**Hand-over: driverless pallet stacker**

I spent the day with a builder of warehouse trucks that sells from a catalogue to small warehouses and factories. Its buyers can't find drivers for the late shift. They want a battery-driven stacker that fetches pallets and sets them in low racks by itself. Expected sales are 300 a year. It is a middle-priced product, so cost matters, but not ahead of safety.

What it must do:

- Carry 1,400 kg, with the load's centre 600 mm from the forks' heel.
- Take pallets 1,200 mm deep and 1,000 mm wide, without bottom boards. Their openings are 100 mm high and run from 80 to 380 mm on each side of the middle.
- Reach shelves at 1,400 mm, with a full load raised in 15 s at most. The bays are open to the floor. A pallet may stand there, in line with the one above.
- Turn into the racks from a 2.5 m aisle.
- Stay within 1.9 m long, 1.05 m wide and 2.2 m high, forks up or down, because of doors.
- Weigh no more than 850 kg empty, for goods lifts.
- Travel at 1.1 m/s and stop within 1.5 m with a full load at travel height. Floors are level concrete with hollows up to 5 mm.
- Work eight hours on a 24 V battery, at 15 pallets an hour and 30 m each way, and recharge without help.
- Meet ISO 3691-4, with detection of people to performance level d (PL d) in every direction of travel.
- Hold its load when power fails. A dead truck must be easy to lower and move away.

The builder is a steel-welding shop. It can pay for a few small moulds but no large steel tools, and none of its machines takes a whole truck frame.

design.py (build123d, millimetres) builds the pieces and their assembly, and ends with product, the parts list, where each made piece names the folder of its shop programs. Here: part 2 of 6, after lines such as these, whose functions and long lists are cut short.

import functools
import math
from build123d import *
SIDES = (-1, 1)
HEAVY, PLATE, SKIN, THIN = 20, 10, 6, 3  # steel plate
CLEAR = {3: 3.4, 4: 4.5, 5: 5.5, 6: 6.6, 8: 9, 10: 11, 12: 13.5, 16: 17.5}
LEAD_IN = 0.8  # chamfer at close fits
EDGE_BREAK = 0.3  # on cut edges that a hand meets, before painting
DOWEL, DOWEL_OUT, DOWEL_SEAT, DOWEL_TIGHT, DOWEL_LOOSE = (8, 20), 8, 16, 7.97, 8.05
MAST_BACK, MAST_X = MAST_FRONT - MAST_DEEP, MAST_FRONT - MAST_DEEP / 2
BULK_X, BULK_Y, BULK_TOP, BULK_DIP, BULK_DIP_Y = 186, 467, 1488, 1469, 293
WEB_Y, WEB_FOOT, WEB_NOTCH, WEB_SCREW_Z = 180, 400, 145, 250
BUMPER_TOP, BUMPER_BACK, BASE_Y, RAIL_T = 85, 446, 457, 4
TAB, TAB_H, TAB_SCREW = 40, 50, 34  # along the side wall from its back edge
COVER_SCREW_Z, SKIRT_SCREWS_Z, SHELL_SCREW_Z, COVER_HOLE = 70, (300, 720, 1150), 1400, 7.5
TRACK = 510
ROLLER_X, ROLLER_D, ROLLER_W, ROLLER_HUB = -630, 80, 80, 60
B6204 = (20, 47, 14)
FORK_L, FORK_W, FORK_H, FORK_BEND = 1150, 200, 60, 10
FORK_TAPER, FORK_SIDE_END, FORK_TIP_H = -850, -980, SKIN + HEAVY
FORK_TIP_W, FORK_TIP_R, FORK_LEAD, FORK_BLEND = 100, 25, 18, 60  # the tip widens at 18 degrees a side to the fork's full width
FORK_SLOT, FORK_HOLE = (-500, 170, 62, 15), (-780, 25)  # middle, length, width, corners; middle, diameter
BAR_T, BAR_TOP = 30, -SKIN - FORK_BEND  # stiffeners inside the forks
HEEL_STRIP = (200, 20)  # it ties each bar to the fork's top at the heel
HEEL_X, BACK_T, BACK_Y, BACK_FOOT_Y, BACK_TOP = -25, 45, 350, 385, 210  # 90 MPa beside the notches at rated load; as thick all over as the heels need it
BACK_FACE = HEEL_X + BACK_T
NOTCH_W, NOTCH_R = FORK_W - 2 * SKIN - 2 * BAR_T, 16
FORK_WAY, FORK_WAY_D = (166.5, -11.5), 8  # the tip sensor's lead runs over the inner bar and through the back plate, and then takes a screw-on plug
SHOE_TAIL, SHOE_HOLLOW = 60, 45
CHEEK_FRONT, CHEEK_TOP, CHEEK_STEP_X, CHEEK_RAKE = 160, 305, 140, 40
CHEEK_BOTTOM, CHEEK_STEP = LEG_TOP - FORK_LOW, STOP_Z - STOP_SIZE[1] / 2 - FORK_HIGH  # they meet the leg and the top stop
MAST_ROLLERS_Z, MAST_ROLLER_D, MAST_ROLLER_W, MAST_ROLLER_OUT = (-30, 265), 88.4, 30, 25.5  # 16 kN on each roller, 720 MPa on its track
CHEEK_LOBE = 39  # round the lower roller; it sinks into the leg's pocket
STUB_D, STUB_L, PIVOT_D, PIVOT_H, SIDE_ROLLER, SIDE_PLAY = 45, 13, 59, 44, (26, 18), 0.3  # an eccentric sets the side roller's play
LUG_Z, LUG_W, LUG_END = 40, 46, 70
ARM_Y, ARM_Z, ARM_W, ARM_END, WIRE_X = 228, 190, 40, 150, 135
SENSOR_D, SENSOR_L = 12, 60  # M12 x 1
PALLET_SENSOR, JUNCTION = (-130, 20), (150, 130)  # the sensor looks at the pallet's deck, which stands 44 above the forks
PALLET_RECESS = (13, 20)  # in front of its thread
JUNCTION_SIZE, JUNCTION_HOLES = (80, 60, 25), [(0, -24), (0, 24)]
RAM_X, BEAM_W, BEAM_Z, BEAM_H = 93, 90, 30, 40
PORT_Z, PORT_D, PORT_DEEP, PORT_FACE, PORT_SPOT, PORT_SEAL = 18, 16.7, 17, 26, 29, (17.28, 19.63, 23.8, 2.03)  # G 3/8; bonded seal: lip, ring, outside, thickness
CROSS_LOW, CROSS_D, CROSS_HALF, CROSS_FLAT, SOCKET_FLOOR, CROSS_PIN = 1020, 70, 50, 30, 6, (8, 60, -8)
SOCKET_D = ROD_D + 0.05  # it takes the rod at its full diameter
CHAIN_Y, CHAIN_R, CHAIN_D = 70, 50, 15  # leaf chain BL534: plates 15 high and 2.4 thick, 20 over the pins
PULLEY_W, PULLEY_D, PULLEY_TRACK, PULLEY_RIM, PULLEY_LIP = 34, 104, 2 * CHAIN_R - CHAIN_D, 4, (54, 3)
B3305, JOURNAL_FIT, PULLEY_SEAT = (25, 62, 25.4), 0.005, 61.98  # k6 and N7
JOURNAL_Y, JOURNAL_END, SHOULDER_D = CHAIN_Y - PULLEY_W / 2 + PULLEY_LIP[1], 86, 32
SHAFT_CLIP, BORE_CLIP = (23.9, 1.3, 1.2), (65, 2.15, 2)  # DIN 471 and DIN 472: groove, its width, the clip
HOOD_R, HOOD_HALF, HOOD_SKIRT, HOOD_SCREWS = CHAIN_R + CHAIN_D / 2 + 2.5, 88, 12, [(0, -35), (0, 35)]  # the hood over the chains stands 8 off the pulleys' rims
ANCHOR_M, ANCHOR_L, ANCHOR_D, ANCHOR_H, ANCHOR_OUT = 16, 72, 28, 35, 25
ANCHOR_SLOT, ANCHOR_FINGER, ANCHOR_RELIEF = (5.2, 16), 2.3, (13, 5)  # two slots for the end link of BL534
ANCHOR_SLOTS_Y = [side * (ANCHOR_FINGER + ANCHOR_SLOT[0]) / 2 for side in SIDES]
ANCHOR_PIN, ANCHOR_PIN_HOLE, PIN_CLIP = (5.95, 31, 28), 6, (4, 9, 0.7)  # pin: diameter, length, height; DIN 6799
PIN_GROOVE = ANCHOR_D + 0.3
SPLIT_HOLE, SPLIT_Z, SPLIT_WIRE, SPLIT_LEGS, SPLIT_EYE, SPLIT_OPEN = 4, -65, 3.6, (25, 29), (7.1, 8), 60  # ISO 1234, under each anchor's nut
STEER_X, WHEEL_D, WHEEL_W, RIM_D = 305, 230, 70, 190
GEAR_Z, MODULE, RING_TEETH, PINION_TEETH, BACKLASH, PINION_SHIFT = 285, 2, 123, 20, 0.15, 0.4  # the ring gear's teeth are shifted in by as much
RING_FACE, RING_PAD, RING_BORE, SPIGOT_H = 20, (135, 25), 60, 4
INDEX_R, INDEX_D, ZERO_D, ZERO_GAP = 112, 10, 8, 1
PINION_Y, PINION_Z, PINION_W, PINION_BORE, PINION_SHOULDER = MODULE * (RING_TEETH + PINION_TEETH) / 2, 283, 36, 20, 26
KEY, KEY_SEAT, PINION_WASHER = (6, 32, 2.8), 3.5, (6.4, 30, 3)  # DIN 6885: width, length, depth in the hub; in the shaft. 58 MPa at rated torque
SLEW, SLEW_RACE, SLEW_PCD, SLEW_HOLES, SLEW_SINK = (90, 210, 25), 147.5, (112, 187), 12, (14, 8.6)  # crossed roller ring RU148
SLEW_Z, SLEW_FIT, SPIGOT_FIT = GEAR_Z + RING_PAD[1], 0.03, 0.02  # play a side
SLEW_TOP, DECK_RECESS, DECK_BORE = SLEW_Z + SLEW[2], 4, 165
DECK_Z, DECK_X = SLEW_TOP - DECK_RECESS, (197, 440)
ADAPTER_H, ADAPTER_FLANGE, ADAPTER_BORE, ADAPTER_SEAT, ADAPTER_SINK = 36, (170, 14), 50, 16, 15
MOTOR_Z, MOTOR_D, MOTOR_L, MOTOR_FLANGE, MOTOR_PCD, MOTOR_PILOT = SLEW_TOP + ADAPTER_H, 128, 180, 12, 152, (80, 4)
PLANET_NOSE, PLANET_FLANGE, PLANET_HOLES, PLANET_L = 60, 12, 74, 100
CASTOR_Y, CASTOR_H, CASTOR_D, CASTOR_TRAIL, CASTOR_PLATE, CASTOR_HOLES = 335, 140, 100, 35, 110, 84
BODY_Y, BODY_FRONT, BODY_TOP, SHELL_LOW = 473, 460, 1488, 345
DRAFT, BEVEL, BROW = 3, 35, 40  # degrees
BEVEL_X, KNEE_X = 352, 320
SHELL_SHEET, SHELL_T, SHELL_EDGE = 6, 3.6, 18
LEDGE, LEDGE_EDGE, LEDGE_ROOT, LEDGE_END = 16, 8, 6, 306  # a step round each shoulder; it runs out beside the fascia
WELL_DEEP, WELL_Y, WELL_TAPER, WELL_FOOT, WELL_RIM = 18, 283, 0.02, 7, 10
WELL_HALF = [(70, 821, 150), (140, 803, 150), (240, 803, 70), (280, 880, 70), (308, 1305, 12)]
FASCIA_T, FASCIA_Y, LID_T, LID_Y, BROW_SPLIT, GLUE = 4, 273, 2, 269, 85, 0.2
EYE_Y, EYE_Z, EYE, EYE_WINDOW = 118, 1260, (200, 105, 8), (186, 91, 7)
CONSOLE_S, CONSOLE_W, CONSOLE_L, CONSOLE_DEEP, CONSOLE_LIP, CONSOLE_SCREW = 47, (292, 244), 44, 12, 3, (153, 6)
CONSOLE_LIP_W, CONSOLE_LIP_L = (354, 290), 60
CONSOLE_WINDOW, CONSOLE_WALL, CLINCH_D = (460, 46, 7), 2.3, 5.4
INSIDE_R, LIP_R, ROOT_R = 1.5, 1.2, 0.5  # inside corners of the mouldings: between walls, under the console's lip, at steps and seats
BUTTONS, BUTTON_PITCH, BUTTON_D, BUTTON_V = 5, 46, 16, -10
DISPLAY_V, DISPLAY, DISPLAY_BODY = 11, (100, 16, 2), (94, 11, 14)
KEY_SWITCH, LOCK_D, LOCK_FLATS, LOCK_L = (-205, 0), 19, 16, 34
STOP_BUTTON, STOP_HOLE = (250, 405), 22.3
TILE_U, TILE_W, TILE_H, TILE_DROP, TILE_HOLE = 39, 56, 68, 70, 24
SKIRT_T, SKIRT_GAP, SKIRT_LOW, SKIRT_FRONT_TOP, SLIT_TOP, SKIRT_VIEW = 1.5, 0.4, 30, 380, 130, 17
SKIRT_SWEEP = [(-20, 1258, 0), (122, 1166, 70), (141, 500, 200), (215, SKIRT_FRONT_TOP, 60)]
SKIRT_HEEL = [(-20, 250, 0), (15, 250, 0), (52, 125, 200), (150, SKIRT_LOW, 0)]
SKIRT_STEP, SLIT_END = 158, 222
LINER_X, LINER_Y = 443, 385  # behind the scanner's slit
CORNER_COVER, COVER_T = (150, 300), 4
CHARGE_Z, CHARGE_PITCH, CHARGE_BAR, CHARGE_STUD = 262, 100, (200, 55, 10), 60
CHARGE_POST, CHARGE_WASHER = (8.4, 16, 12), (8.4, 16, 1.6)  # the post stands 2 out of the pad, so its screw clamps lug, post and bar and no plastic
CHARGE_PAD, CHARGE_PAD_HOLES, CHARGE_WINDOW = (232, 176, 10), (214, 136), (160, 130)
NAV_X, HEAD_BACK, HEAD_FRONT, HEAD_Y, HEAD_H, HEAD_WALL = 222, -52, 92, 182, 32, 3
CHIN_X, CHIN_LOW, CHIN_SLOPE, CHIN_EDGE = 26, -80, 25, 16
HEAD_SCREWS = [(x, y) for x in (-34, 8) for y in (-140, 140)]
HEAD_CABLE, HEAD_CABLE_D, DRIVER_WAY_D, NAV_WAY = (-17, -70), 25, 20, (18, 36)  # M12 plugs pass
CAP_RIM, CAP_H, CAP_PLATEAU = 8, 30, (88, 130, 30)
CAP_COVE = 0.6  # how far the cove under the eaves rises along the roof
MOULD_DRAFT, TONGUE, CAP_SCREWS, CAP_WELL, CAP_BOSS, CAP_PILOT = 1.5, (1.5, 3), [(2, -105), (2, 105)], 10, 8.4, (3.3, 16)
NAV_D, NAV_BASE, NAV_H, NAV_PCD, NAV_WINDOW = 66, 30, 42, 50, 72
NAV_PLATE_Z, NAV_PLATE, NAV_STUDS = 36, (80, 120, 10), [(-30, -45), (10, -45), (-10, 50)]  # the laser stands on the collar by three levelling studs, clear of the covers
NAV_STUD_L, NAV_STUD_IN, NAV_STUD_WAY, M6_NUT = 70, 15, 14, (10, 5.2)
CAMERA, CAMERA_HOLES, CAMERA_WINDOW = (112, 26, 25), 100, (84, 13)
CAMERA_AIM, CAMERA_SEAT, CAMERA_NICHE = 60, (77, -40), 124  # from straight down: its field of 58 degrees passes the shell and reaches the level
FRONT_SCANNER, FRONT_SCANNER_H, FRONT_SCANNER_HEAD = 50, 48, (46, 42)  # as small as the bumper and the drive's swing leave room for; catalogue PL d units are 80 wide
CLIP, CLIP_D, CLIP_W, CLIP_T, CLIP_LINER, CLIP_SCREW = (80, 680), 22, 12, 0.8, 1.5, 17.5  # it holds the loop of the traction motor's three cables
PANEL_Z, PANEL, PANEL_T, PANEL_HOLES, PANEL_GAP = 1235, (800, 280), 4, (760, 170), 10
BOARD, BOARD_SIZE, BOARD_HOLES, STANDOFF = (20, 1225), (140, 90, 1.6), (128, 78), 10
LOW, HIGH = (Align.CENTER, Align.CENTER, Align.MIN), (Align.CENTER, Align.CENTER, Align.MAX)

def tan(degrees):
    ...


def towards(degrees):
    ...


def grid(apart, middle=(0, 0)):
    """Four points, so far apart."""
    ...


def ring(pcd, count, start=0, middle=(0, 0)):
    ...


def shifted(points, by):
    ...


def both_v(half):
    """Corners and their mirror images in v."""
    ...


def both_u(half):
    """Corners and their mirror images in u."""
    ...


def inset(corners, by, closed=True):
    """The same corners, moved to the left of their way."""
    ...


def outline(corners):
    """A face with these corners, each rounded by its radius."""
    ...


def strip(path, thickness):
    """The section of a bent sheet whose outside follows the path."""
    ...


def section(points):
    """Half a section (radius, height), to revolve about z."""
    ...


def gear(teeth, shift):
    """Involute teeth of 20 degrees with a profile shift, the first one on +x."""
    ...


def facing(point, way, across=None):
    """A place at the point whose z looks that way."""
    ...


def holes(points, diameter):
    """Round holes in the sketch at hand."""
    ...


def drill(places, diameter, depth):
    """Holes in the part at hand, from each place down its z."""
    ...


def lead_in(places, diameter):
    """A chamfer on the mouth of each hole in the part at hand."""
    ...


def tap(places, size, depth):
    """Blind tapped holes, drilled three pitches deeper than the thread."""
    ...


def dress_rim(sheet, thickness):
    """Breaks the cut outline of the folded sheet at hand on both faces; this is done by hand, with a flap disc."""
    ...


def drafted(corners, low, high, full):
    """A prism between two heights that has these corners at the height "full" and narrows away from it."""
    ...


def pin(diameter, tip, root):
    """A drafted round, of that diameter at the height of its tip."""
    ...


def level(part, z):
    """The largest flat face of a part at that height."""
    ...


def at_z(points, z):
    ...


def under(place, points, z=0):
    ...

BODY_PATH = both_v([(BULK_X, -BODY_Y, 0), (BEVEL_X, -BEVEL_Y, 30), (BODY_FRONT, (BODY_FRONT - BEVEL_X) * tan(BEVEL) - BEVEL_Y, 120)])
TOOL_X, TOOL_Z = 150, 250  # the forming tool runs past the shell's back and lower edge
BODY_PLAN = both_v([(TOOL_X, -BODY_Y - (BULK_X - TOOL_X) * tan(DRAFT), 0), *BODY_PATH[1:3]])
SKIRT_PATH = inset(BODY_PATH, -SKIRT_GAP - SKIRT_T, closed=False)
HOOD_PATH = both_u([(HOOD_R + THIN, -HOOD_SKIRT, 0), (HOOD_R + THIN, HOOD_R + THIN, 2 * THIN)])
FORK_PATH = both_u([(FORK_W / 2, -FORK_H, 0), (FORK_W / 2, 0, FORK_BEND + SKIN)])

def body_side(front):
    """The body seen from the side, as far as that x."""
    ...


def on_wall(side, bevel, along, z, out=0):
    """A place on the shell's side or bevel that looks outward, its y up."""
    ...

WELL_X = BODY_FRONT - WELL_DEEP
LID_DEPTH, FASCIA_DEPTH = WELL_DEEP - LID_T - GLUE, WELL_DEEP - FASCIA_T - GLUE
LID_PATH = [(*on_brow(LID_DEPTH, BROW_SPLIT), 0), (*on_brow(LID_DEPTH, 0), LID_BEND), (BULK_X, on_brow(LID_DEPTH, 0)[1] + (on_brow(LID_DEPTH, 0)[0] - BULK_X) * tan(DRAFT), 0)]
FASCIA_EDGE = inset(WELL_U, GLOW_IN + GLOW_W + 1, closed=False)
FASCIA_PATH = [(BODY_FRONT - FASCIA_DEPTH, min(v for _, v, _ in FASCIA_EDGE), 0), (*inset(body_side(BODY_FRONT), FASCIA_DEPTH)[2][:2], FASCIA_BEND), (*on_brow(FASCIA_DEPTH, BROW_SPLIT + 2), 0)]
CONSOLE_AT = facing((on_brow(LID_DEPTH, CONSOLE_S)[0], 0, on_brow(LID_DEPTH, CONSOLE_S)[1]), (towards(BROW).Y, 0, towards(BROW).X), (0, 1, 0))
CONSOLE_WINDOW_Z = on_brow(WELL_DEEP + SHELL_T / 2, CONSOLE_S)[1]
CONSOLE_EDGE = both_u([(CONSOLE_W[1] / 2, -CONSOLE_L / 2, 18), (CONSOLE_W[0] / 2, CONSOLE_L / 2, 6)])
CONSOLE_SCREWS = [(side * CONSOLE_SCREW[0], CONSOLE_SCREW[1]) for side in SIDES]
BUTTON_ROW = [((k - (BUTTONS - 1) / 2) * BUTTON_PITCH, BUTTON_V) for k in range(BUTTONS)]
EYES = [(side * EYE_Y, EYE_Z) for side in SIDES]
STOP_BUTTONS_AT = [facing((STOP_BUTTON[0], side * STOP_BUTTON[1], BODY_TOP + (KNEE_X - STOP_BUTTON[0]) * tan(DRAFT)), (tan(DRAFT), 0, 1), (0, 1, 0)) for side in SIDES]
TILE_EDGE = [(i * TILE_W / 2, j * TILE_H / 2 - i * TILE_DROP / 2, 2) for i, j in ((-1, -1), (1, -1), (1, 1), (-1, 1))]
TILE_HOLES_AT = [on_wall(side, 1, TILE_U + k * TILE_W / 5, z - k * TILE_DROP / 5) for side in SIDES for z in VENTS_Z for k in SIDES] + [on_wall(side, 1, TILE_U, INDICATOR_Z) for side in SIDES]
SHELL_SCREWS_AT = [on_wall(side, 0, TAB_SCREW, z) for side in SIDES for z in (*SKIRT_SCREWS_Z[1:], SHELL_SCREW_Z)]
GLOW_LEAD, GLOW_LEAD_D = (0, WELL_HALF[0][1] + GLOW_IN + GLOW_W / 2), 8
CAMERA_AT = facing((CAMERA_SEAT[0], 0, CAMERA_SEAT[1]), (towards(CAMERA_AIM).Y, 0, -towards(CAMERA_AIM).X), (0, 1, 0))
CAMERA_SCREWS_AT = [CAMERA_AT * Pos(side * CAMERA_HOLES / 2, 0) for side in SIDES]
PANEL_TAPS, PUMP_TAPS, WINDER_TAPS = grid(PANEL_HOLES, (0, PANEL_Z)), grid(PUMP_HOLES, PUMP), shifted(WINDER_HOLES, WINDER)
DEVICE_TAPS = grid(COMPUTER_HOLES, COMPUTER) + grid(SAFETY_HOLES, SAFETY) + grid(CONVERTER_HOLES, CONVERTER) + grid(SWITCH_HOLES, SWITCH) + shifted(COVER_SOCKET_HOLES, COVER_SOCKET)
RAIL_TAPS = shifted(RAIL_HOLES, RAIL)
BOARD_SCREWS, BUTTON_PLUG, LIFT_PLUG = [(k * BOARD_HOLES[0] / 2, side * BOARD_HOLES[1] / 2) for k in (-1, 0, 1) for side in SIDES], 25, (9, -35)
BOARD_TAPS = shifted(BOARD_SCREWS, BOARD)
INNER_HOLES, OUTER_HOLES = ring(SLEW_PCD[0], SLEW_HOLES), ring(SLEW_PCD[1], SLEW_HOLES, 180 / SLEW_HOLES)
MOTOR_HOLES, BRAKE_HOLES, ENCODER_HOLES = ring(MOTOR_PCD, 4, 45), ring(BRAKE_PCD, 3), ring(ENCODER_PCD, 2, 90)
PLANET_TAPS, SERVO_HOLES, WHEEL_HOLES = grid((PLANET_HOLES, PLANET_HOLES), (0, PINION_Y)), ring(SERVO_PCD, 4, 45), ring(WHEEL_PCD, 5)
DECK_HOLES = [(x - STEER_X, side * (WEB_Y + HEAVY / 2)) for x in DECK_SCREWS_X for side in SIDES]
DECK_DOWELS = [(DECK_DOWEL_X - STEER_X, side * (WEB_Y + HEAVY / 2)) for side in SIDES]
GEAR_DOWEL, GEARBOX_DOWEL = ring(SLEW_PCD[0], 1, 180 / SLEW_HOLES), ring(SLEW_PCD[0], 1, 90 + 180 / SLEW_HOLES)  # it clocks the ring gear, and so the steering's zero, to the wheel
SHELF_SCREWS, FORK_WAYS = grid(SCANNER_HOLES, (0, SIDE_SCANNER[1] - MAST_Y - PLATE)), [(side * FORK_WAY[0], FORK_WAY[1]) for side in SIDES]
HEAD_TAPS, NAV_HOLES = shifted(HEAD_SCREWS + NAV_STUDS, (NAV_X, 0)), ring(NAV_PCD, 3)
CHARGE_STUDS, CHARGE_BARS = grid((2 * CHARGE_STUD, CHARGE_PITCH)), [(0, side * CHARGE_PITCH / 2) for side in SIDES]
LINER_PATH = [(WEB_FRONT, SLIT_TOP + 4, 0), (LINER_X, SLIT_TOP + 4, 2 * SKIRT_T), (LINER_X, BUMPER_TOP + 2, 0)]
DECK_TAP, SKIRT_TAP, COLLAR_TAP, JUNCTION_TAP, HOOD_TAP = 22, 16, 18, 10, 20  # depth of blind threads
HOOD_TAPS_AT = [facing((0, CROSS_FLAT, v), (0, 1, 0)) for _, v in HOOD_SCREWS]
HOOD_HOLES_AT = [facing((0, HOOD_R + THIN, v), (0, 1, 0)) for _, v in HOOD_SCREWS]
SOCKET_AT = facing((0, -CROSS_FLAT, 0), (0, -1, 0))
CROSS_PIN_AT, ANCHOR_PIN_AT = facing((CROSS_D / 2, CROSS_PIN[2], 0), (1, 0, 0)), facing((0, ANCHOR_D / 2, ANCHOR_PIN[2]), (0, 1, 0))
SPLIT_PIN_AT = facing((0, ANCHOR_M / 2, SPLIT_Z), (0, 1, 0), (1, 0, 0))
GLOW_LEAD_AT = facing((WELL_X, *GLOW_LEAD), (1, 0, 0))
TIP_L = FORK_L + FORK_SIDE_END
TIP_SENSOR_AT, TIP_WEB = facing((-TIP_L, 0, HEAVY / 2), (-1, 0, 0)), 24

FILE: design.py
# ---------------------------------------------------------------- carriage and lift


def make_back_plate():
    inner, outer = TRACK / 2 - NOTCH_W / 2, TRACK / 2 + NOTCH_W / 2
    with BuildPart() as plate:
        with BuildSketch():  # a rounded notch for each leg
            add(outline(both_u([(inner, -FORK_H, 0), (inner, -SKIN, NOTCH_R), (outer, -SKIN, NOTCH_R), (outer, -FORK_H, 0), (BACK_FOOT_Y, -FORK_H, 3), (BACK_FOOT_Y, 20, 30), (BACK_Y, BACK_TOP, 15)])))
            holes([PALLET_SENSOR], SENSOR_D)
            holes(FORK_WAYS, FORK_WAY_D)
        extrude(amount=BACK_T)
        drill(under(Pos(), [PALLET_SENSOR]), *PALLET_RECESS)
        tap(at_z(shifted(JUNCTION_HOLES, JUNCTION), BACK_T), 4, JUNCTION_TAP)
    return plate.part


def fork_nose(width):
    """The tip of a fork from above: it leaves the sides at that width and blends into the taper."""
    knee = (width - FORK_TIP_W) / 2 / tan(FORK_LEAD) - FORK_L
    return both_v([(FORK_SIDE_END, -width / 2, 0), (knee, -width / 2, FORK_BLEND), (-FORK_L, -FORK_TIP_W / 2, FORK_TIP_R)])


def make_fork():
    """Along -z from the heel, y up."""
    with BuildPart() as fork:
        extrude(strip(FORK_PATH, SKIN), FORK_SIDE_END)
        extrude(Plane.ZY * outline([(FORK_TAPER, -FORK_H), (FORK_SIDE_END, -FORK_H), (FORK_SIDE_END, -FORK_TIP_H)]), FORK_W, both=True, mode=Mode.SUBTRACT)
        extrude(Plane.ZX * outline(fork_nose(FORK_W - 2 * (FORK_BEND + SKIN + 1))), -SKIN)
        with BuildSketch(Plane.ZX):
            with Locations((FORK_SLOT[0], 0)):
                RectangleRounded(*FORK_SLOT[1:])
            with Locations((FORK_HOLE[0], 0)):
                Circle(FORK_HOLE[1] / 2)
        extrude(amount=-SKIN, mode=Mode.SUBTRACT)
        deck = fork.faces().filter_by(Plane.XZ).sort_by(Axis.Y)[-1]
        tip = [e for e in deck.outer_wire().edges() if e.center().Z < FORK_SIDE_END - 1]
        sides = [e for e in fork.edges() if abs(e.center().X) > FORK_W / 2 - 0.1 and e.center().Y < -FORK_TIP_H - 1 and e.center().Z < -1]
        chamfer([*tip, *sides, *[e for window in deck.inner_wires() for e in window.edges()]], EDGE_BREAK)  # by hand, with a flap disc
    return fork.part


def make_fork_bar():
    with BuildPart() as bar:
        extrude(outline([(0, BAR_TOP), (FORK_SIDE_END, BAR_TOP), (FORK_SIDE_END, -FORK_TIP_H), (FORK_TAPER, -FORK_H), (0, -FORK_H)]), BAR_T)
    return bar.part


def make_heel_strip():
    """With the strips the heel's weld sees an estimated 165 MPa at its worst corner at rated load, and 135 along the top."""
    with BuildPart() as heel:
        Box(*HEEL_STRIP, -SKIN - BAR_TOP, align=(Align.MAX, Align.CENTER, Align.MIN))
    return heel.part


def make_fork_shoe():
    """Under the fork's tip, its two tails welded between the bars. It ends flush with the fork's sides and underside, and guards the sensor."""
    edge = [(u - FORK_SIDE_END, v, r) for u, v, r in fork_nose(FORK_W)]
    tail = NOTCH_W / 2 - 0.2
    hollow = both_v([(0, tail, 0), (SHOE_TAIL, tail, 0), (SHOE_TAIL, SHOE_HOLLOW, 3), (0, SHOE_HOLLOW, 20), (TIP_WEB - TIP_L, 20, 8)])
    with BuildPart() as shoe:
        extrude(outline(edge + hollow), HEAVY)
        drill([TIP_SENSOR_AT], SENSOR_D, TIP_WEB)
    return shoe.part


def make_carriage_cheek():
    with BuildPart() as cheek:
        with BuildSketch() as profile:
            add(outline([(BACK_FACE, CHEEK_BOTTOM + 4), (BACK_FACE + 20, CHEEK_BOTTOM), (CHEEK_FRONT, CHEEK_BOTTOM, 5), (CHEEK_FRONT, CHEEK_STEP, 2), (CHEEK_STEP_X, CHEEK_STEP, 3), (CHEEK_STEP_X, CHEEK_TOP, 10),
                         (BACK_FACE + CHEEK_RAKE, CHEEK_TOP, 20), (BACK_FACE, BACK_TOP)]))
            with Locations((MAST_X, (MAST_ROLLERS_Z[0] + CHEEK_BOTTOM) / 2)):
                SlotCenterToCenter(CHEEK_BOTTOM - MAST_ROLLERS_Z[0], 2 * CHEEK_LOBE, rotation=90)
            fillet([corner for corner in profile.vertices() if abs(corner.Y - CHEEK_BOTTOM) < 1 and abs(corner.X - MAST_X) < CHEEK_LOBE + 1], 3)
            holes([(MAST_X, z) for z in MAST_ROLLERS_Z], STUB_D)
        extrude(amount=HEAVY)
    return cheek.part


def make_chain_lug():
    with BuildPart() as lug:
        with BuildSketch():
            add(outline(both_v([(BACK_FACE, -LUG_W / 2, 0), (LUG_END, -LUG_W / 2, 12)])))
            holes([(RAM_X - CHAIN_R, 0)], CLEAR[ANCHOR_M])
        extrude(amount=HEAVY)
    return lug.part


def make_carriage_arm():
    """It carries the measuring wire or the energy chain, and trips a limit switch."""
    with BuildPart() as arm:
        with BuildSketch():
            add(outline(both_v([(BACK_FACE, -ARM_W / 2, 0), (ARM_END, -ARM_W / 2, 5)])))
            holes([(WIRE_X, 0)], 10)
        extrude(amount=PLATE)
    return arm.part


def make_crosshead():
    """Along z; the rod comes in from -y."""
    r, groove, end = B3305[0] / 2 + JOURNAL_FIT, JOURNAL_Y + B3305[2], JOURNAL_END
    half = [(0, -end, 0), (r - 1, -end, 0), (r, 1 - end, 0), (r, -groove - SHAFT_CLIP[1], 0), (SHAFT_CLIP[0] / 2, -groove - SHAFT_CLIP[1], 0), (SHAFT_CLIP[0] / 2, -groove, 0), (r, -groove, 0),
            (r, -JOURNAL_Y, 0), (SHOULDER_D / 2, -JOURNAL_Y, 0), (SHOULDER_D / 2, -CROSS_HALF, 0), (CROSS_D / 2 - 1, -CROSS_HALF, 0), (CROSS_D / 2, 1 - CROSS_HALF, 0)]
    with BuildPart() as crosshead:
        revolve(section(both_v(half)), Axis.Z)
        with Locations(*[(0, side * CROSS_D / 2, 0) for side in SIDES]):
            Box(CROSS_D, CROSS_D - 2 * CROSS_FLAT, 2 * CROSS_HALF, mode=Mode.SUBTRACT)
        drill([SOCKET_AT], SOCKET_D, CROSS_FLAT + SOCKET_FLOOR)
        lead_in([SOCKET_AT], SOCKET_D)
        drill([CROSS_PIN_AT], DOWEL_TIGHT, CROSS_D)
        tap(HOOD_TAPS_AT, 8, HOOD_TAP)
    return crosshead.part


def make_chain_hood():
    """It spans both pulleys; a slack chain can't pass between it and their rims."""
    with BuildPart() as hood:
        extrude(strip(HOOD_PATH, THIN), HOOD_HALF, both=True)
        drill(HOOD_HOLES_AT, CLEAR[8], THIN)
    return hood.part


def make_chain_pulley():
    lip, seat, groove, rim, track = PULLEY_LIP[0] / 2, PULLEY_SEAT / 2, PULLEY_LIP[1] + B3305[2], PULLEY_D / 2, PULLEY_TRACK / 2
    with BuildPart() as pulley:
        revolve(section([(lip, 0), (rim, 0), (rim, PULLEY_RIM), (track, PULLEY_RIM), (track, PULLEY_W - PULLEY_RIM), (rim, PULLEY_W - PULLEY_RIM), (rim, PULLEY_W), (seat + 0.8, PULLEY_W), (seat, PULLEY_W - 0.8),
                         (seat, groove + BORE_CLIP[1]), (BORE_CLIP[0] / 2, groove + BORE_CLIP[1]), (BORE_CLIP[0] / 2, groove), (seat, groove), (seat, PULLEY_LIP[1]), (lip, PULLEY_LIP[1])]), Axis.Z)
    return pulley.part


def make_chain_anchor():
    stud, relief, head = ANCHOR_M / 2, ANCHOR_RELIEF[0] / 2, ANCHOR_D / 2
    with BuildPart() as anchor:
        revolve(section([(0, -ANCHOR_L), (stud - 1.5, -ANCHOR_L), (stud, 1.5 - ANCHOR_L), (stud, -ANCHOR_RELIEF[1]), (relief, -ANCHOR_RELIEF[1]), (relief, 0), (head, 0), (head, ANCHOR_H), (0, ANCHOR_H)]), Axis.Z)
        with Locations(*[(0, y, ANCHOR_H) for y in ANCHOR_SLOTS_Y]):
            Box(ANCHOR_D, *ANCHOR_SLOT, align=HIGH, mode=Mode.SUBTRACT)
        drill([ANCHOR_PIN_AT], ANCHOR_PIN_HOLE, ANCHOR_D)
        drill([SPLIT_PIN_AT], SPLIT_HOLE, ANCHOR_M)
    return anchor.part


# ---------------------------------------------------------------- steered drive


def make_drive_deck():
    """About the steering axis. The slewing ring's recess and the steering gear's bore set the gears' distance."""
    with BuildPart() as deck:
        with BuildSketch():
            add(outline(both_v([(DECK_X[0] - STEER_X, -WEB_Y - HEAVY, 10), (DECK_X[1] - STEER_X, -WEB_Y - HEAVY, 10)])))
            holes([(0, 0)], DECK_BORE)
            holes([(0, PINION_Y)], PLANET_NOSE)
            holes(DECK_HOLES, CLEAR[10])
            holes(DECK_DOWELS, DOWEL_LOOSE)
            holes(OUTER_HOLES, 8)
            holes(PLANET_TAPS, 6)
            holes([(0, -INDEX_R)], ZERO_D)
        extrude(amount=HEAVY)
        Cylinder(SLEW[1] / 2 + SLEW_FIT, DECK_RECESS, align=LOW, mode=Mode.SUBTRACT)
        lead_in(under(Pos(), [(0, 0)]), SLEW[1] + 2 * SLEW_FIT)
        lead_in(under(Pos(), DECK_DOWELS), DOWEL_LOOSE)
        lead_in([Pos(0, PINION_Y, HEAVY)], PLANET_NOSE)
    return deck.part


def make_ring_gear():
    with BuildPart() as wheel:
        extrude(gear(RING_TEETH, -PINION_SHIFT), RING_FACE)
        Cylinder(RING_PAD[0] / 2, RING_PAD[1], align=LOW)
        fillet(wheel.edges(Select.NEW).filter_by_position(Axis.Z, RING_FACE, RING_FACE), 0.8)
        Cylinder(SLEW[0] / 2 - SPIGOT_FIT, RING_PAD[1] + SPIGOT_H, align=LOW)
        chamfer(wheel.edges().group_by(Axis.Z)[-1], LEAD_IN)
        drill([Pos(0, 0, RING_PAD[1] + SPIGOT_H)], RING_BORE, RING_PAD[1] + SPIGOT_H)
        lead_in(under(Pos(), [(0, 0)]), RING_BORE)
        drill(at_z(INNER_HOLES, RING_PAD[1]), CLEAR[8], RING_PAD[1])
        drill(at_z(GEAR_DOWEL, RING_PAD[1]), DOWEL_TIGHT, RING_PAD[1])
        drill([Pos(-INDEX_R, 0, RING_FACE)], INDEX_D, RING_FACE)  # the zero switch sees it
    return wheel.part


def make_steering_pinion():
    with BuildPart() as pinion:
        with BuildSketch():
            add(gear(PINION_TEETH, PINION_SHIFT))
            holes([(0, 0)], PINION_BORE)
            Rectangle(PINION_BORE / 2 + KEY[2], KEY[0], align=(Align.MIN, Align.CENTER), mode=Mode.SUBTRACT)  # DIN 6885
        extrude(amount=PINION_W)
        lead_in([Pos(0, 0, PINION_W)], PINION_BORE)
    return pinion.part


def make_motor_adapter():
    bore, spigot, neck, flange, pilot = ADAPTER_BORE / 2, SLEW[0] / 2 - SPIGOT_FIT, RING_PAD[0] / 2, ADAPTER_FLANGE[0] / 2, MOTOR_PILOT[0] / 2
    under, floor = ADAPTER_H - ADAPTER_FLANGE[1], ADAPTER_H - MOTOR_PILOT[1]
    with BuildPart() as adapter:
        revolve(section([(bore, -SPIGOT_H), (spigot - LEAD_IN, -SPIGOT_H), (spigot, LEAD_IN - SPIGOT_H), (spigot, 0), (neck, 0), (neck, under), (flange, under), (flange, ADAPTER_H),
                         (pilot + LEAD_IN, ADAPTER_H), (pilot, ADAPTER_H - LEAD_IN), (pilot, floor), (bore, floor)]), Axis.Z)
        drill(at_z(INNER_HOLES, ADAPTER_H), CLEAR[8], ADAPTER_H)
        drill(at_z(INNER_HOLES, ADAPTER_H), ADAPTER_SINK, ADAPTER_H - ADAPTER_SEAT)
        drill(at_z(MOTOR_HOLES, ADAPTER_H), 8, ADAPTER_FLANGE[1])
    return adapter.part


# ---------------------------------------------------------------- covers


def shoulder_ledges(wall):
    """What the step round each shoulder takes from the body, that far under its skin."""
    back, far, out = TOOL_X - 20, BODY_FRONT + 50, -BODY_Y - 40
    riser = inset([(back, -BODY_Y - (BULK_X - back) * tan(DRAFT), 0), *BODY_PATH[1:3], (BODY_FRONT, -LEDGE_END, 0)], LEDGE, closed=False)
    riser = inset([*riser[:3], (*riser[3][:2], LEDGE_EDGE), (far, (far - BODY_FRONT) * tan(DRAFT) - LEDGE_END, 0)], wall, closed=False)
    with BuildPart() as ledges:
        extrude(Plane.XY.offset(EYE_Z - 50) * outline([*riser, (far, out), (riser[0][0], out)]), 400)
        extrude(Plane.XZ * outline(inset(body_side(far + 100), wall + LEDGE)), 20 - out, both=True, mode=Mode.SUBTRACT)
        fillet([e for e in ledges.edges(Select.NEW) if (box := e.bounding_box()).max.X > TOOL_X + 20 and box.min.X < far - 10 and box.min.Y > -BODY_Y - 10], LEDGE_ROOT + wall)
        mirror(about=Plane.XZ)
    return ledges.part


@functools.cache
def body_form(wall, ease=0):
    """The solid body, that far under its skin, with the sunk field for fascia and top cover. The forming tool widens the field by the ease."""
    seen = lambda edge: edge.bounding_box().max.X > TOOL_X + 20
    across = lambda edge: edge.bounding_box().size.Y
    ledges = shoulder_ledges(wall)
    field = both_u([*WELL_HALF, (WELL_Y, WELL_HALF[-1][1], 10), (WELL_Y, BODY_TOP + 100, 0)])
    with BuildPart() as well:
        loft([Plane.YZ.offset(x) * outline(inset(field, (BODY_FRONT - x) * WELL_TAPER - wall - ease)) for x in (TOOL_X - 10, BODY_FRONT + 20)], ruled=True)
        extrude(Plane.XZ * outline(inset(body_side(BODY_FRONT), WELL_DEEP + wall)), BODY_Y, both=True, mode=Mode.SUBTRACT)
        fillet([e for e in well.edges(Select.NEW) if seen(e) and not (across(e) > 500 and e.center().Z > EYE_Z)], WELL_FOOT + wall)
    with BuildPart() as form:
        extrude(outline(inset(BODY_PLAN, wall)), BODY_TOP + 100)
        extrude(Plane.XZ * outline(inset(body_side(BODY_FRONT + 60), wall)), BODY_Y + 20, both=True, mode=Mode.INTERSECT)
        fillet([e for e in form.edges() if seen(e) and e.bounding_box().min.Z > EYE_Z and (across(e) < 700 or e.center().X > WELL_X)], SHELL_EDGE - wall)
        add(ledges, mode=Mode.SUBTRACT)
        fillet([e for e in form.edges(Select.NEW) if seen(e)], LEDGE_EDGE - wall)
        add(well.part, mode=Mode.SUBTRACT)
        fillet([e for e in form.edges(Select.NEW) if seen(e)], WELL_RIM - wall)
    return form.part


def make_shell():
    with BuildPart() as shell:
        add(body_form(0))
        add(body_form(SHELL_T), mode=Mode.SUBTRACT)
        split(bisect_by=Plane.YZ.offset(BULK_X + 0.5))
        split(bisect_by=Plane.XY.offset(SHELL_LOW))
        with BuildSketch(Plane.YZ.offset(BODY_FRONT)):
            with Locations(*EYES):
                RectangleRounded(*EYE_WINDOW)
            with Locations((0, CONSOLE_WINDOW_Z)):
                RectangleRounded(*CONSOLE_WINDOW)
        extrude(amount=KNEE_X - 15 - BODY_FRONT, mode=Mode.SUBTRACT)
        for places, diameter in ((STOP_BUTTONS_AT, STOP_HOLE), (TILE_HOLES_AT, TILE_HOLE), (SHELL_SCREWS_AT, COVER_HOLE), ([GLOW_LEAD_AT], GLOW_LEAD_D)):
            drill([place * Pos(0, 0, 1) for place in places], diameter, SHELL_T + 2)
    return shell.part


def make_skirt():
    top, far = SKIRT_SWEEP[0][1], 400
    above = outline([*SKIRT_SWEEP, (far, SKIRT_FRONT_TOP), (far, top + 10), (SKIRT_SWEEP[0][0], top + 10)])
    heel = outline([*SKIRT_HEEL, (SKIRT_HEEL[-1][0], 0), (SKIRT_HEEL[0][0], 0)])
    slit = outline([(SKIRT_STEP, 0), (SKIRT_STEP, BUMPER_TOP + 2), (SLIT_END, BUMPER_TOP + 2), (SLIT_END, SLIT_TOP, 15), (far, SLIT_TOP), (far, 0)])
    way = towards(SKIRT_VIEW)
    with BuildPart() as skirt:
        extrude(Plane.XY.offset(SKIRT_LOW) * strip(SKIRT_PATH, SKIRT_T), top - SKIRT_LOW)
        for side in SIDES:
            view = Plane(origin=(BULK_X, side * BODY_Y, 0), x_dir=(way.X, -side * way.Y, 0), z_dir=(-side * way.Y, -way.X, 0))
            for cut in (above, heel, slit):
                extrude(view * cut, 150, both=True, mode=Mode.SUBTRACT)
        with BuildSketch(Plane.YZ.offset(BODY_FRONT)):
            with Locations((0, SKIRT_FRONT_TOP)):
                Rectangle(2 * BODY_Y, top, align=(Align.CENTER, Align.MIN))
            Rectangle(2 * BODY_Y, 2 * SLIT_TOP)
            with Locations((0, CHARGE_Z)):
                RectangleRounded(*CHARGE_WINDOW, 10)
            with Locations(*grid(CHARGE_PAD_HOLES, (0, CHARGE_Z))):
                Circle(CLEAR[4] / 2)
            with Locations(*[(side * (WEB_Y + HEAVY / 2), WEB_SCREW_Z) for side in SIDES]):
                Circle(COVER_HOLE / 2)
        extrude(amount=10, both=True, mode=Mode.SUBTRACT)
        drill([on_wall(side, 0, TAB_SCREW, z, SKIRT_T + 1) for side in SIDES for z in SKIRT_SCREWS_Z], COVER_HOLE, SKIRT_T + 2)
        dress_rim(skirt, SKIRT_T)
    return skirt.part


def make_slit_liner():
    """It closes the slit on both sides of the front scanner. Its section lies in x and y, as the body's does in x and z."""
    with BuildPart() as liner:
        extrude(strip(LINER_PATH, SKIRT_T), LINER_Y, both=True)
        extrude(Plane.XZ * outline(inset(SKIRT_PATH, SKIRT_T, closed=False)), -2 * SLIT_TOP, mode=Mode.INTERSECT)
        with BuildSketch(Plane.YZ.offset(LINER_X)):
            Rectangle(2 * (SLIT_TOP - 2), FRONT_SCANNER + 6)
        extrude(amount=SKIRT_T, mode=Mode.SUBTRACT)
    return liner.part


def make_corner_cover():
    """It closes the corner that the skirt's heel leaves open."""
    with BuildPart() as cover:
        with BuildSketch():
            add(outline([(0, SKIRT_LOW, 2), (CORNER_COVER[0], SKIRT_LOW, 2), (CORNER_COVER[0], SKIRT_LOW + CORNER_COVER[1], 10), (0, SKIRT_LOW + CORNER_COVER[1], 2)]))
            holes([(TAB_SCREW, COVER_SCREW_Z), (TAB_SCREW, SKIRT_SCREWS_Z[0])], COVER_HOLE)
        extrude(amount=COVER_T)
    return cover.part


def double_d(play=0):
    """The section of the key switch's barrel; its flats keep it from turning."""
    with BuildSketch(mode=Mode.PRIVATE) as barrel:
        Circle(LOCK_D / 2 + play)
        Rectangle(LOCK_FLATS + 2 * play, 2 * LOCK_D, mode=Mode.INTERSECT)
    return barrel.sketch_local

def make_top_cover():
    """Its section lies in x and y, as the body's does in x and z."""
    console, lock = Plane(Plane.XZ.location.inverse() * CONSOLE_AT), double_d(0.15)
    with BuildPart() as cover:
        extrude(strip(LID_PATH, LID_T), LID_Y, both=True)
        with BuildSketch(console):
            add(outline(inset(CONSOLE_EDGE, -CONSOLE_WALL - LIP_R)))
            with Locations(*CONSOLE_SCREWS):
                Circle(CLINCH_D / 2)
            with Locations(KEY_SWITCH):
                add(lock)
        extrude(amount=-LID_T, mode=Mode.SUBTRACT)
        dress_rim(cover, LID_T)
    return cover.part


def make_fascia():
    front = Plane(origin=(BODY_FRONT - FASCIA_DEPTH, 0, 0), x_dir=(0, 0, -1), z_dir=(1, 0, 0))
    with BuildPart() as fascia:
        extrude(strip(FASCIA_PATH, FASCIA_T), FASCIA_Y, both=True)
        extrude(front * outline(both_u([*FASCIA_EDGE[len(WELL_HALF):-1], (FASCIA_Y, WELL_HALF[-1][1], 0), (FASCIA_Y, BODY_TOP, 0)])), 150, both=True, mode=Mode.INTERSECT)
        with BuildSketch(front):
            with Locations(*EYES):
                RectangleRounded(*EYE)
        extrude(amount=-FASCIA_T, mode=Mode.SUBTRACT)
    return fascia.part


def make_eye_lens():
    with BuildPart() as lens:
        with BuildSketch():
            RectangleRounded(*(size - 0.6 for size in EYE))
        extrude(amount=FASCIA_T)
    return lens.part


def make_indicator_lens():
    with BuildPart() as lens:
        extrude(outline(TILE_EDGE), COVER_T)
    return lens.part


def make_vent():
    with BuildPart() as vent:
        with BuildSketch():
            add(outline(TILE_EDGE))
            with Locations(*[(0, k * TILE_H / 4) for k in (-1, 0, 1)]):
                SlotOverall(TILE_W + 8, 5, rotation=-math.degrees(math.atan2(TILE_DROP, TILE_W)), mode=Mode.SUBTRACT)
        extrude(amount=COVER_T)
    return vent.part


def console_form():
    """The solid console: its lip, and the tray below it."""
    with BuildPart() as form:
        extrude(outline(both_u([(CONSOLE_LIP_W[1] / 2, -CONSOLE_LIP_L / 2, 24), (CONSOLE_LIP_W[0] / 2, CONSOLE_LIP_L / 2, 8)])), CONSOLE_LIP)
        add(drafted(inset(CONSOLE_EDGE, -CONSOLE_WALL), -CONSOLE_DEEP - THIN, 0, 0))
        fillet(level(form, 0).inner_wires()[0].edges(), LIP_R)
        fillet(level(form, -CONSOLE_DEEP - THIN).edges(), INSIDE_R + CONSOLE_WALL)
    return form.part


def make_console():
    with BuildPart() as console:
        add(console_form())
        add(drafted(CONSOLE_EDGE, -CONSOLE_DEEP, CONSOLE_LIP, CONSOLE_LIP), mode=Mode.SUBTRACT)
        fillet(level(console, -CONSOLE_DEEP).edges(), INSIDE_R)
        fillet(level(console, CONSOLE_LIP).inner_wires()[0].edges(), LIP_R + CONSOLE_WALL)
        drill(at_z(BUTTON_ROW, 0), BUTTON_D + 0.3, CONSOLE_DEEP + THIN)
        drill(at_z(CONSOLE_SCREWS, CONSOLE_LIP), CLEAR[4], CONSOLE_LIP)
        with BuildSketch(Plane.XY.offset(-CONSOLE_DEEP)):
            with Locations((0, DISPLAY_V)):
                RectangleRounded(DISPLAY_BODY[0] + 0.6, DISPLAY_BODY[1] + 0.6, 1.3)
        extrude(amount=-THIN, mode=Mode.SUBTRACT)
    return console.part


def make_charge_pad():
    with BuildPart() as pad:
        with BuildSketch():
            RectangleRounded(*CHARGE_PAD[:2], 10)
            holes(CHARGE_BARS, CHARGE_POST[1] + 1)
            holes(CHARGE_STUDS, CLEAR[5])
            holes(grid(CHARGE_PAD_HOLES), 4)
        extrude(amount=CHARGE_PAD[2])
    return pad.part


def make_charge_bar():
    with BuildPart() as bar:
        with BuildSketch():
            RectangleRounded(*CHARGE_BAR[:2], 6)
            holes([(0, 0)], 8)
            holes([(side * CHARGE_STUD, 0) for side in SIDES], 5)
        extrude(amount=CHARGE_BAR[2])
    return bar.part


HEAD_PLAN = both_v([(HEAD_BACK, -HEAD_Y, 12), (HEAD_FRONT, -HEAD_Y, 55)])


def head_form(wall):
    """The solid head, that far under its skin. Its chin hangs in front of the collar and has a niche for the camera; two wells rise to the cap's bosses."""
    back, far, foot = HEAD_BACK - 20, HEAD_FRONT + 20, CHIN_X - CHIN_LOW * tan(MOULD_DRAFT)
    side = [(back, 0, 0), (CHIN_X, 0, INSIDE_R), (foot, CHIN_LOW + (foot - CHIN_X) * tan(CHIN_SLOPE), 0), (far, CHIN_LOW + (far - CHIN_X) * tan(CHIN_SLOPE), 0), (far, 2 * HEAD_H, 0), (back, 2 * HEAD_H, 0)]
    with BuildPart() as niche:
        add(drafted(both_v([(CHIN_X, -CAMERA_NICHE / 2 - wall, 0), (far, -CAMERA_NICHE / 2 - wall, 0)]), CHIN_LOW, HEAD_H, CHIN_LOW))
        split(bisect_by=Plane(CAMERA_AT).offset(-wall))
        fillet([e for e in niche.faces().filter_by(Plane(CAMERA_AT)).edges() if abs(e.center().Y) > 1], INSIDE_R + wall)
    with BuildPart() as form:
        add(drafted(inset(HEAD_PLAN, wall), CHIN_LOW, HEAD_H, HEAD_H))
        extrude(Plane.XZ * outline(inset(side, wall)), HEAD_Y + 1, both=True, mode=Mode.INTERSECT)
        fillet([e for e in form.edges() if e.bounding_box().max.Z < -20 and e.bounding_box().max.X > foot + 5], CHIN_EDGE - wall)
        add(niche.part, mode=Mode.SUBTRACT)
        if wall:
            fillet(form.edges(Select.NEW), INSIDE_R)
        with Locations(*CAP_SCREWS):
            add(pin(CAP_WELL + 2 * wall, HEAD_H - HEAD_WALL + wall, 0), mode=Mode.SUBTRACT)
        fillet([e for e in level(form, wall).outer_wire().edges() if e.center().X < 0], INSIDE_R + HEAD_WALL - wall)
        if wall:
            fillet([well.edge() for well in level(form, wall).inner_wires()], INSIDE_R)
        else:
            fillet(form.edges().filter_by_position(Axis.Z, HEAD_H - HEAD_WALL - 0.1, HEAD_H - HEAD_WALL + 0.1), ROOT_R)
    return form.part


def make_head_housing():
    tip = HEAD_H + TONGUE[1] - 0.2  # of the tongue that locates the cap
    with BuildPart() as housing:
        add(head_form(0))
        add(head_form(HEAD_WALL), mode=Mode.SUBTRACT)
        add(drafted(inset(HEAD_PLAN, HEAD_WALL - TONGUE[0]), HEAD_H, tip, HEAD_H) - drafted(inset(HEAD_PLAN, HEAD_WALL - (tip - HEAD_H) * tan(MOULD_DRAFT)), HEAD_H, tip, tip))
        drill(at_z(HEAD_SCREWS, HEAD_WALL), CLEAR[6], HEAD_WALL)
        drill(at_z([HEAD_CABLE], HEAD_WALL), HEAD_CABLE_D, HEAD_WALL)
        drill(at_z(NAV_STUDS, HEAD_WALL), NAV_STUD_WAY, HEAD_WALL)
        drill(at_z(CAP_SCREWS, HEAD_H), CLEAR[4], HEAD_WALL)
        window = both_v([(-CAMERA_WINDOW[1] / 2, -CAMERA_WINDOW[0] / 2, 5), (CAMERA_WINDOW[1] / 2, -CAMERA_WINDOW[0] / 2, 5)])
        with Locations((CAMERA_AT * Pos(0, 0, -HEAD_WALL / 2)).position):
            add(drafted(window, -16, 16, 16), mode=Mode.SUBTRACT)
        drill(CAMERA_SCREWS_AT, CLEAR[4], HEAD_WALL)
    return housing.part


def between(a, b, share):
    """The section (height, corners) so far on the way from one to the other."""
    return a[0] + share * (b[0] - a[0]), [tuple(u + share * (v - u) for u, v in zip(p, q)) for p, q in zip(a[1], b[1])]


def lofted(*sections, ruled=True):
    return Solid.make_loft([Plane.XY.offset(z) * outline(corners).outer_wire() for z, corners in sections], ruled=ruled)


def cap_sections(wall):
    """Rim, eaves and plateau of the cap, that far under its skin, from the top of the housing."""
    plateau = both_v([(-CAP_PLATEAU[0] / 2, -CAP_PLATEAU[1] / 2, 12), (CAP_PLATEAU[0] / 2, -CAP_PLATEAU[1] / 2, CAP_PLATEAU[2])])
    knee = CAP_RIM - 0.8 * wall
    return (0, inset(HEAD_PLAN, wall)), (knee, inset(HEAD_PLAN, wall + knee * tan(MOULD_DRAFT))), (CAP_H - wall, inset(plateau, 0.6 * wall))


def cap_form(wall):
    return lofted(*cap_sections(wall))


def cove(start, corner, end):
    """A smooth blend from one section to another, round the corner that a third would make."""
    return lofted(*[between(between(start, corner, k / 4), between(corner, end, k / 4), k / 4) for k in range(5)], ruled=False)


def cap_hollow():
    """Coves lead from the wall into the roof, and from the roof into the plateau."""
    rim, eaves, plateau = cap_sections(HEAD_WALL)
    rise = plateau[0] - eaves[0]
    wall_top, roof_foot, roof_top = between(eaves, rim, INSIDE_R / eaves[0]), between(eaves, plateau, CAP_COVE / rise), between(plateau, eaves, INSIDE_R / rise)
    return lofted(rim, wall_top), cove(wall_top, eaves, roof_foot), lofted(roof_foot, roof_top), cove(roof_top, plateau, (plateau[0], inset(plateau[1], INSIDE_R)))


def make_head_cap():
    with BuildPart() as bosses:
        with Locations(*CAP_SCREWS):
            add(pin(CAP_BOSS - 0.6, 0, CAP_H))
        add(cap_form(1), mode=Mode.INTERSECT)
    with BuildPart() as cap:
        add(cap_form(0))
        add(cap_hollow(), mode=Mode.SUBTRACT)
        extrude(outline(inset(HEAD_PLAN, HEAD_WALL - TONGUE[0] - 0.2)), TONGUE[1], mode=Mode.SUBTRACT)
        fillet(level(cap, TONGUE[1]).outer_wire().edges(), ROOT_R)
        add(bosses.part)
        fillet(cap.edges(Select.NEW), 2 * ROOT_R)
        with Locations(*CAP_SCREWS):
            Cone(CAP_PILOT[0] / 2 + 0.1, CAP_PILOT[0] / 2 - 0.1, CAP_PILOT[1] + 2, align=LOW, mode=Mode.SUBTRACT)
        drill([Pos(0, 0, CAP_H)], NAV_WINDOW, HEAD_WALL)  # the cap lifts off over the laser
    return cap.part


def make_laser_plate():
    with BuildPart() as plate:
        with BuildSketch():
            RectangleRounded(*NAV_PLATE)
            holes(NAV_STUDS, CLEAR[6])
            holes(NAV_HOLES, CLEAR[4])
            SlotOverall(NAV_WAY[1], NAV_WAY[0], rotation=90, mode=Mode.SUBTRACT)
        extrude(amount=SKIN)
    return plate.part


def make_electrical_panel():
    with BuildPart() as panel:
        with BuildSketch():
            with Locations((0, PANEL_Z)):
                RectangleRounded(*PANEL, 8)
            holes(PANEL_TAPS, CLEAR[6])
            holes(DEVICE_TAPS + RAIL_TAPS, 4)
            holes(BOARD_TAPS, 3)
        extrude(amount=PANEL_T)
    return panel.part


def make_io_board():
    with BuildPart() as board:
        with BuildSketch():
            Rectangle(*BOARD_SIZE[:2])
            holes(BOARD_SCREWS, 3.2)
        extrude(amount=BOARD_SIZE[2])
    return board.part


# ---------------------------------------------------------------- standard parts


def hexagon(across_flats):
    return outline(ring(across_flats / towards(30).X, 6))


@functools.cache
def make_cap_screw(size, length):
    """ISO 4762"""
    head, key = {4: (7, 3), 5: (8.5, 4), 6: (10, 5), 8: (13, 6), 10: (16, 8)}[size]
    r, tip = size / 2, min(0.6, 0.12 * size)
    with BuildPart() as screw:
        revolve(section([(0, -length), (r - tip, -length), (r, tip - length), (r, 0), (head / 2, 0), (head / 2, 0.9 * size), (head / 2 - 0.1 * size, size), (0, size)]), Axis.Z)
        extrude(Plane.XY.offset(size) * hexagon(key), -0.55 * size, mode=Mode.SUBTRACT)
    return screw.part


@functools.cache
def make_button_screw(size, length):
    """ISO 7380"""
    head, key = {3: (5.7, 2), 4: (7.6, 2.5), 5: (9.5, 3), 6: (10.5, 4), 8: (14, 5), 10: (17.5, 6)}[size]
    r, tip, high = size / 2, min(0.6, 0.12 * size), 0.55 * size
    with BuildPart() as screw:
        revolve(section([(0, -length), (r - tip, -length), (r, tip - length), (r, 0), (head / 2, 0), (head / 2, 0.15 * high), (0.45 * head, 0.45 * high), (0.62 * key, high), (0, high)]), Axis.Z)
        extrude(Plane.XY.offset(high) * hexagon(key), -0.6 * high, mode=Mode.SUBTRACT)
    return screw.part


def make_set_screw(size, length):
    """ISO 4026"""
    with BuildPart() as screw:
        Cylinder(size / 2, length, align=HIGH)
        chamfer(screw.edges().group_by(Axis.Z)[0], 0.6)
        extrude(hexagon(size / 2), -0.4 * length, mode=Mode.SUBTRACT)
    return screw.part


def make_tapping_screw():
    with BuildPart() as screw:
        revolve(section([(0, -16), (0.4, -16), (2.1, -12.6), (2.1, 0), (4, 0), (4, 2), (2.6, 3.5), (0, 3.5)]), Axis.Z)
    return screw.part


def make_nut(size, across_flats, height):
    with BuildPart() as nut:
        extrude(hexagon(across_flats), height)
        Cylinder(size / 2, height, align=LOW, mode=Mode.SUBTRACT)
    return nut.part


def make_ring(bore, outside, width):
    """A washer, a spacer or a ring of a bearing."""
    with BuildPart() as part:
        Cylinder(outside / 2, width, align=LOW)
        Cylinder(bore / 2, width, align=LOW, mode=Mode.SUBTRACT)
    return part.part


def make_clinch_nut():
    with BuildPart() as nut:
        revolve(section([(2, -0.9), (CLINCH_D / 2, -0.9), (CLINCH_D / 2, 0), (3.95, 0), (3.95, 2), (2, 2)]), Axis.Z)
    return nut.part


def make_seal_ring():
    return make_ring(*PORT_SEAL[1:])


def make_seal_lip():
    """Free, it stands 0.3 out of its steel ring on each side."""
    r, web, high = PORT_SEAL[0] / 2, PORT_SEAL[1] / 2 - 0.01, PORT_SEAL[3]
    half = [(r, -0.2 * high, 0), (r + 0.25 * (web - r), -high / 2 - 0.3, 0), (r + 0.5 * (web - r), -high / 2 - 0.3, 0), (web, -high / 2, 0)]
    with BuildPart() as lip:
        revolve(section([(u, v + high / 2) for u, v, _ in both_v(half)]), Axis.Z)
    return lip.part


def make_clip_band():
    """The cable runs along y; the screw is at +x."""
    r, bend, end = CLIP_D / 2 + CLIP_LINER + CLIP_T / 2, 1.5 + CLIP_T / 2, CLIP_SCREW + 6
    middle, upper = r + CLIP_T / 2, 1.5 * CLIP_T + 0.2
    fall = math.degrees(math.asin((middle - upper - bend) / (r + bend)))
    knee = (r + bend) * towards(fall).X
    with BuildPart() as band:
        with BuildLine(Plane.XZ) as path:
            Line((end, CLIP_T / 2), (0, CLIP_T / 2))
            CenterArc((0, middle), r, -90, -270 - fall)
            CenterArc((knee, upper + bend), bend, 180 - fall, 90 + fall)
            Line((knee, upper), (end, upper))
        with BuildSketch(Plane(origin=(end, 0, CLIP_T / 2), x_dir=(0, 1, 0), z_dir=(-1, 0, 0))):
            Rectangle(CLIP_W, CLIP_T)
        sweep(path=path.line)
        drill([Pos(CLIP_SCREW, 0, 5)], 5.3, 10)
        fillet(band.edges().filter_by(Axis.Z).group_by(Axis.X)[-1], 0.4 * CLIP_W)
    return band.part


def make_clip_liner():
    with BuildPart() as liner:
        with BuildSketch(Plane.YZ) as channel:
            with Locations((0, CLIP_LINER / 2)):
                Rectangle(CLIP_W + 2.4, 2 * CLIP_T + CLIP_LINER)
            with Locations((0, CLIP_T / 2)):
                Rectangle(CLIP_W + 0.1, CLIP_T + 0.1, mode=Mode.SUBTRACT)
            with Locations((0, -0.5)):
                Rectangle(CLIP_W - 4, 1.2, mode=Mode.SUBTRACT)
        extrude(amount=7)
        revolve(channel.sketch, axis=Axis((0, 0, CLIP_D / 2 + CLIP_LINER + CLIP_T), (0, 1, 0)), revolution_arc=294)
        split(bisect_by=Plane.XY)
    return liner.part


def make_inner_ring(bore, outside, width):
    return make_ring(bore, bore + 0.32 * (outside - bore), width)


def make_outer_ring(bore, outside, width):
    return make_ring(bore + 0.32 * (outside - bore) + 0.6, outside, width)


def make_circlip(bore, outside, width):
    with BuildPart() as clip:
        add(make_ring(bore, outside, width))
        Box(outside, bore / 8, 2 * width, align=(Align.MIN, Align.CENTER, Align.CENTER), mode=Mode.SUBTRACT)
    return clip.part


def make_dowel(diameter, length):
    with BuildPart() as pin:
        Cylinder(diameter / 2, length, align=LOW)
        chamfer(pin.edges().filter_by(GeomType.CIRCLE), 0.6)
    return pin.part


def make_stud(size, length):
    """Threaded rod, from its top down z."""
    with BuildPart() as stud:
        Cylinder(size / 2, length, align=HIGH)
        chamfer(stud.edges().filter_by(GeomType.CIRCLE), 0.6)
    return stud.part


def make_chain_pin():
    """From under its head along z."""
    r, length, groove, beyond = ANCHOR_PIN[0] / 2, ANCHOR_PIN[1], PIN_CLIP[0] / 2, PIN_GROOVE + PIN_CLIP[2] + 0.05
    with BuildPart() as pin:
        revolve(section([(0, -2), (4.5, -2), (4.5, 0), (r, 0), (r, PIN_GROOVE), (groove, PIN_GROOVE), (groove, beyond), (r, beyond), (r, length - 0.5), (r - 0.5, length), (0, length)]), Axis.Z)
    return pin.part


def make_pin_clip():
    with BuildPart() as clip:
        add(make_ring(*PIN_CLIP))
        Box(PIN_CLIP[1], 3.3, PIN_CLIP[2], align=(Align.MIN, Align.CENTER, Align.MIN), mode=Mode.SUBTRACT)
    return clip.part


def make_split_pin():
    """From the foot of its eye down z; its half-round legs are bent apart behind the stud."""
    gap, turn = 0.04, math.radians(SPLIT_OPEN)
    r, middle = (SPLIT_EYE[0] - SPLIT_WIRE) / 2 + gap, SPLIT_EYE[1] - SPLIT_EYE[0] / 2
    neck = (middle**2 + gap**2 - r**2) / (2 * (r - gap))
    x, z = (neck + gap) * r / (neck + r), neck * middle / (neck + r)
    with BuildPart() as pin:
        for side, length in zip(reversed(SIDES), SPLIT_LEGS):
            with BuildSketch() as wire:
                Circle(SPLIT_WIRE / 2)
                with Locations((side * (gap - SPLIT_WIRE), 0)):
                    Rectangle(2 * SPLIT_WIRE, 2 * SPLIT_WIRE, mode=Mode.SUBTRACT)
            with BuildLine(Plane.XZ) as leg:
                straight = Line((side * gap, 0), (side * gap, -ANCHOR_M))
                bend = JernArc(straight @ 1, (0, -1), SPLIT_WIRE, side * SPLIT_OPEN)
                Line(bend @ 1, bend @ 1 + bend % 1 * (length - ANCHOR_M - SPLIT_WIRE * turn))
            sweep(wire.sketch, path=leg.line)
        with BuildLine(Plane.XZ) as eye:
            foot = TangentArc((-gap, 0), (-x, z), tangent=(0, 1))
            loop = TangentArc((-x, z), (x, z), tangent=foot % 1)
            TangentArc((x, z), (gap, 0), tangent=loop % 1)
        sweep(wire.sketch, path=eye.line)
    return pin.part


def make_key():
    with BuildPart() as key:
        with BuildSketch():
            SlotOverall(KEY[1], KEY[0])
        extrude(amount=KEY[0])
        chamfer(key.faces().sort_by(Axis.Z)[0].edges() + key.faces().sort_by(Axis.Z)[-1].edges(), 0.3)
    return key.part


def make_standoff():
    with BuildPart() as standoff:
        Cylinder(3.245, STANDOFF, align=LOW)
        chamfer(standoff.edges().filter_by(GeomType.CIRCLE), 0.44)
        extrude(Rot(0, 0, 30) * hexagon(5.5), STANDOFF, mode=Mode.INTERSECT)
        revolve(section([(0, 0), (0, -6), (1.2, -6), (1.5, -5.7), (1.5, -0.75), (1.175, -0.75), (1.175, 0)]), Axis.Z)
        drill([Pos(0, 0, STANDOFF)], 3, 6)
    return standoff.part


# ---------------------------------------------------------------- bought running gear


def make_roller_hub():
    with BuildPart() as hub:
        Cylinder(ROLLER_HUB / 2, ROLLER_W)
        Cylinder(B6204[1] / 2 - 3, ROLLER_W, mode=Mode.SUBTRACT)
        drill([facing((0, 0, side * ROLLER_W / 2), (0, 0, side)) for side in SIDES], B6204[1] - 0.012, B6204[2])
    return hub.part


def tyre(bore, outside, width, edge):
    with BuildPart() as tread:
        revolve(section(both_v([(bore / 2, -width / 2, 0), (outside / 2, -width / 2, edge)])), Axis.Z)
    return tread.part


def make_roller_tyre():
    return tyre(ROLLER_HUB, ROLLER_D, ROLLER_W, 4)


def make_castor_plate():
    with BuildPart() as plate:
        with BuildSketch():
            RectangleRounded(CASTOR_PLATE, CASTOR_PLATE, 8)
            holes(grid((CASTOR_HOLES, CASTOR_HOLES)), CLEAR[8])
        extrude(amount=-SKIN)
        revolve(section([(0, 0), (0, -24), (15, -24), (15, -20.1), (10, -20.1), (10, -12), (38, -12), (38, 0)]), Axis.Z)  # ball race and king pin
    return plate.part
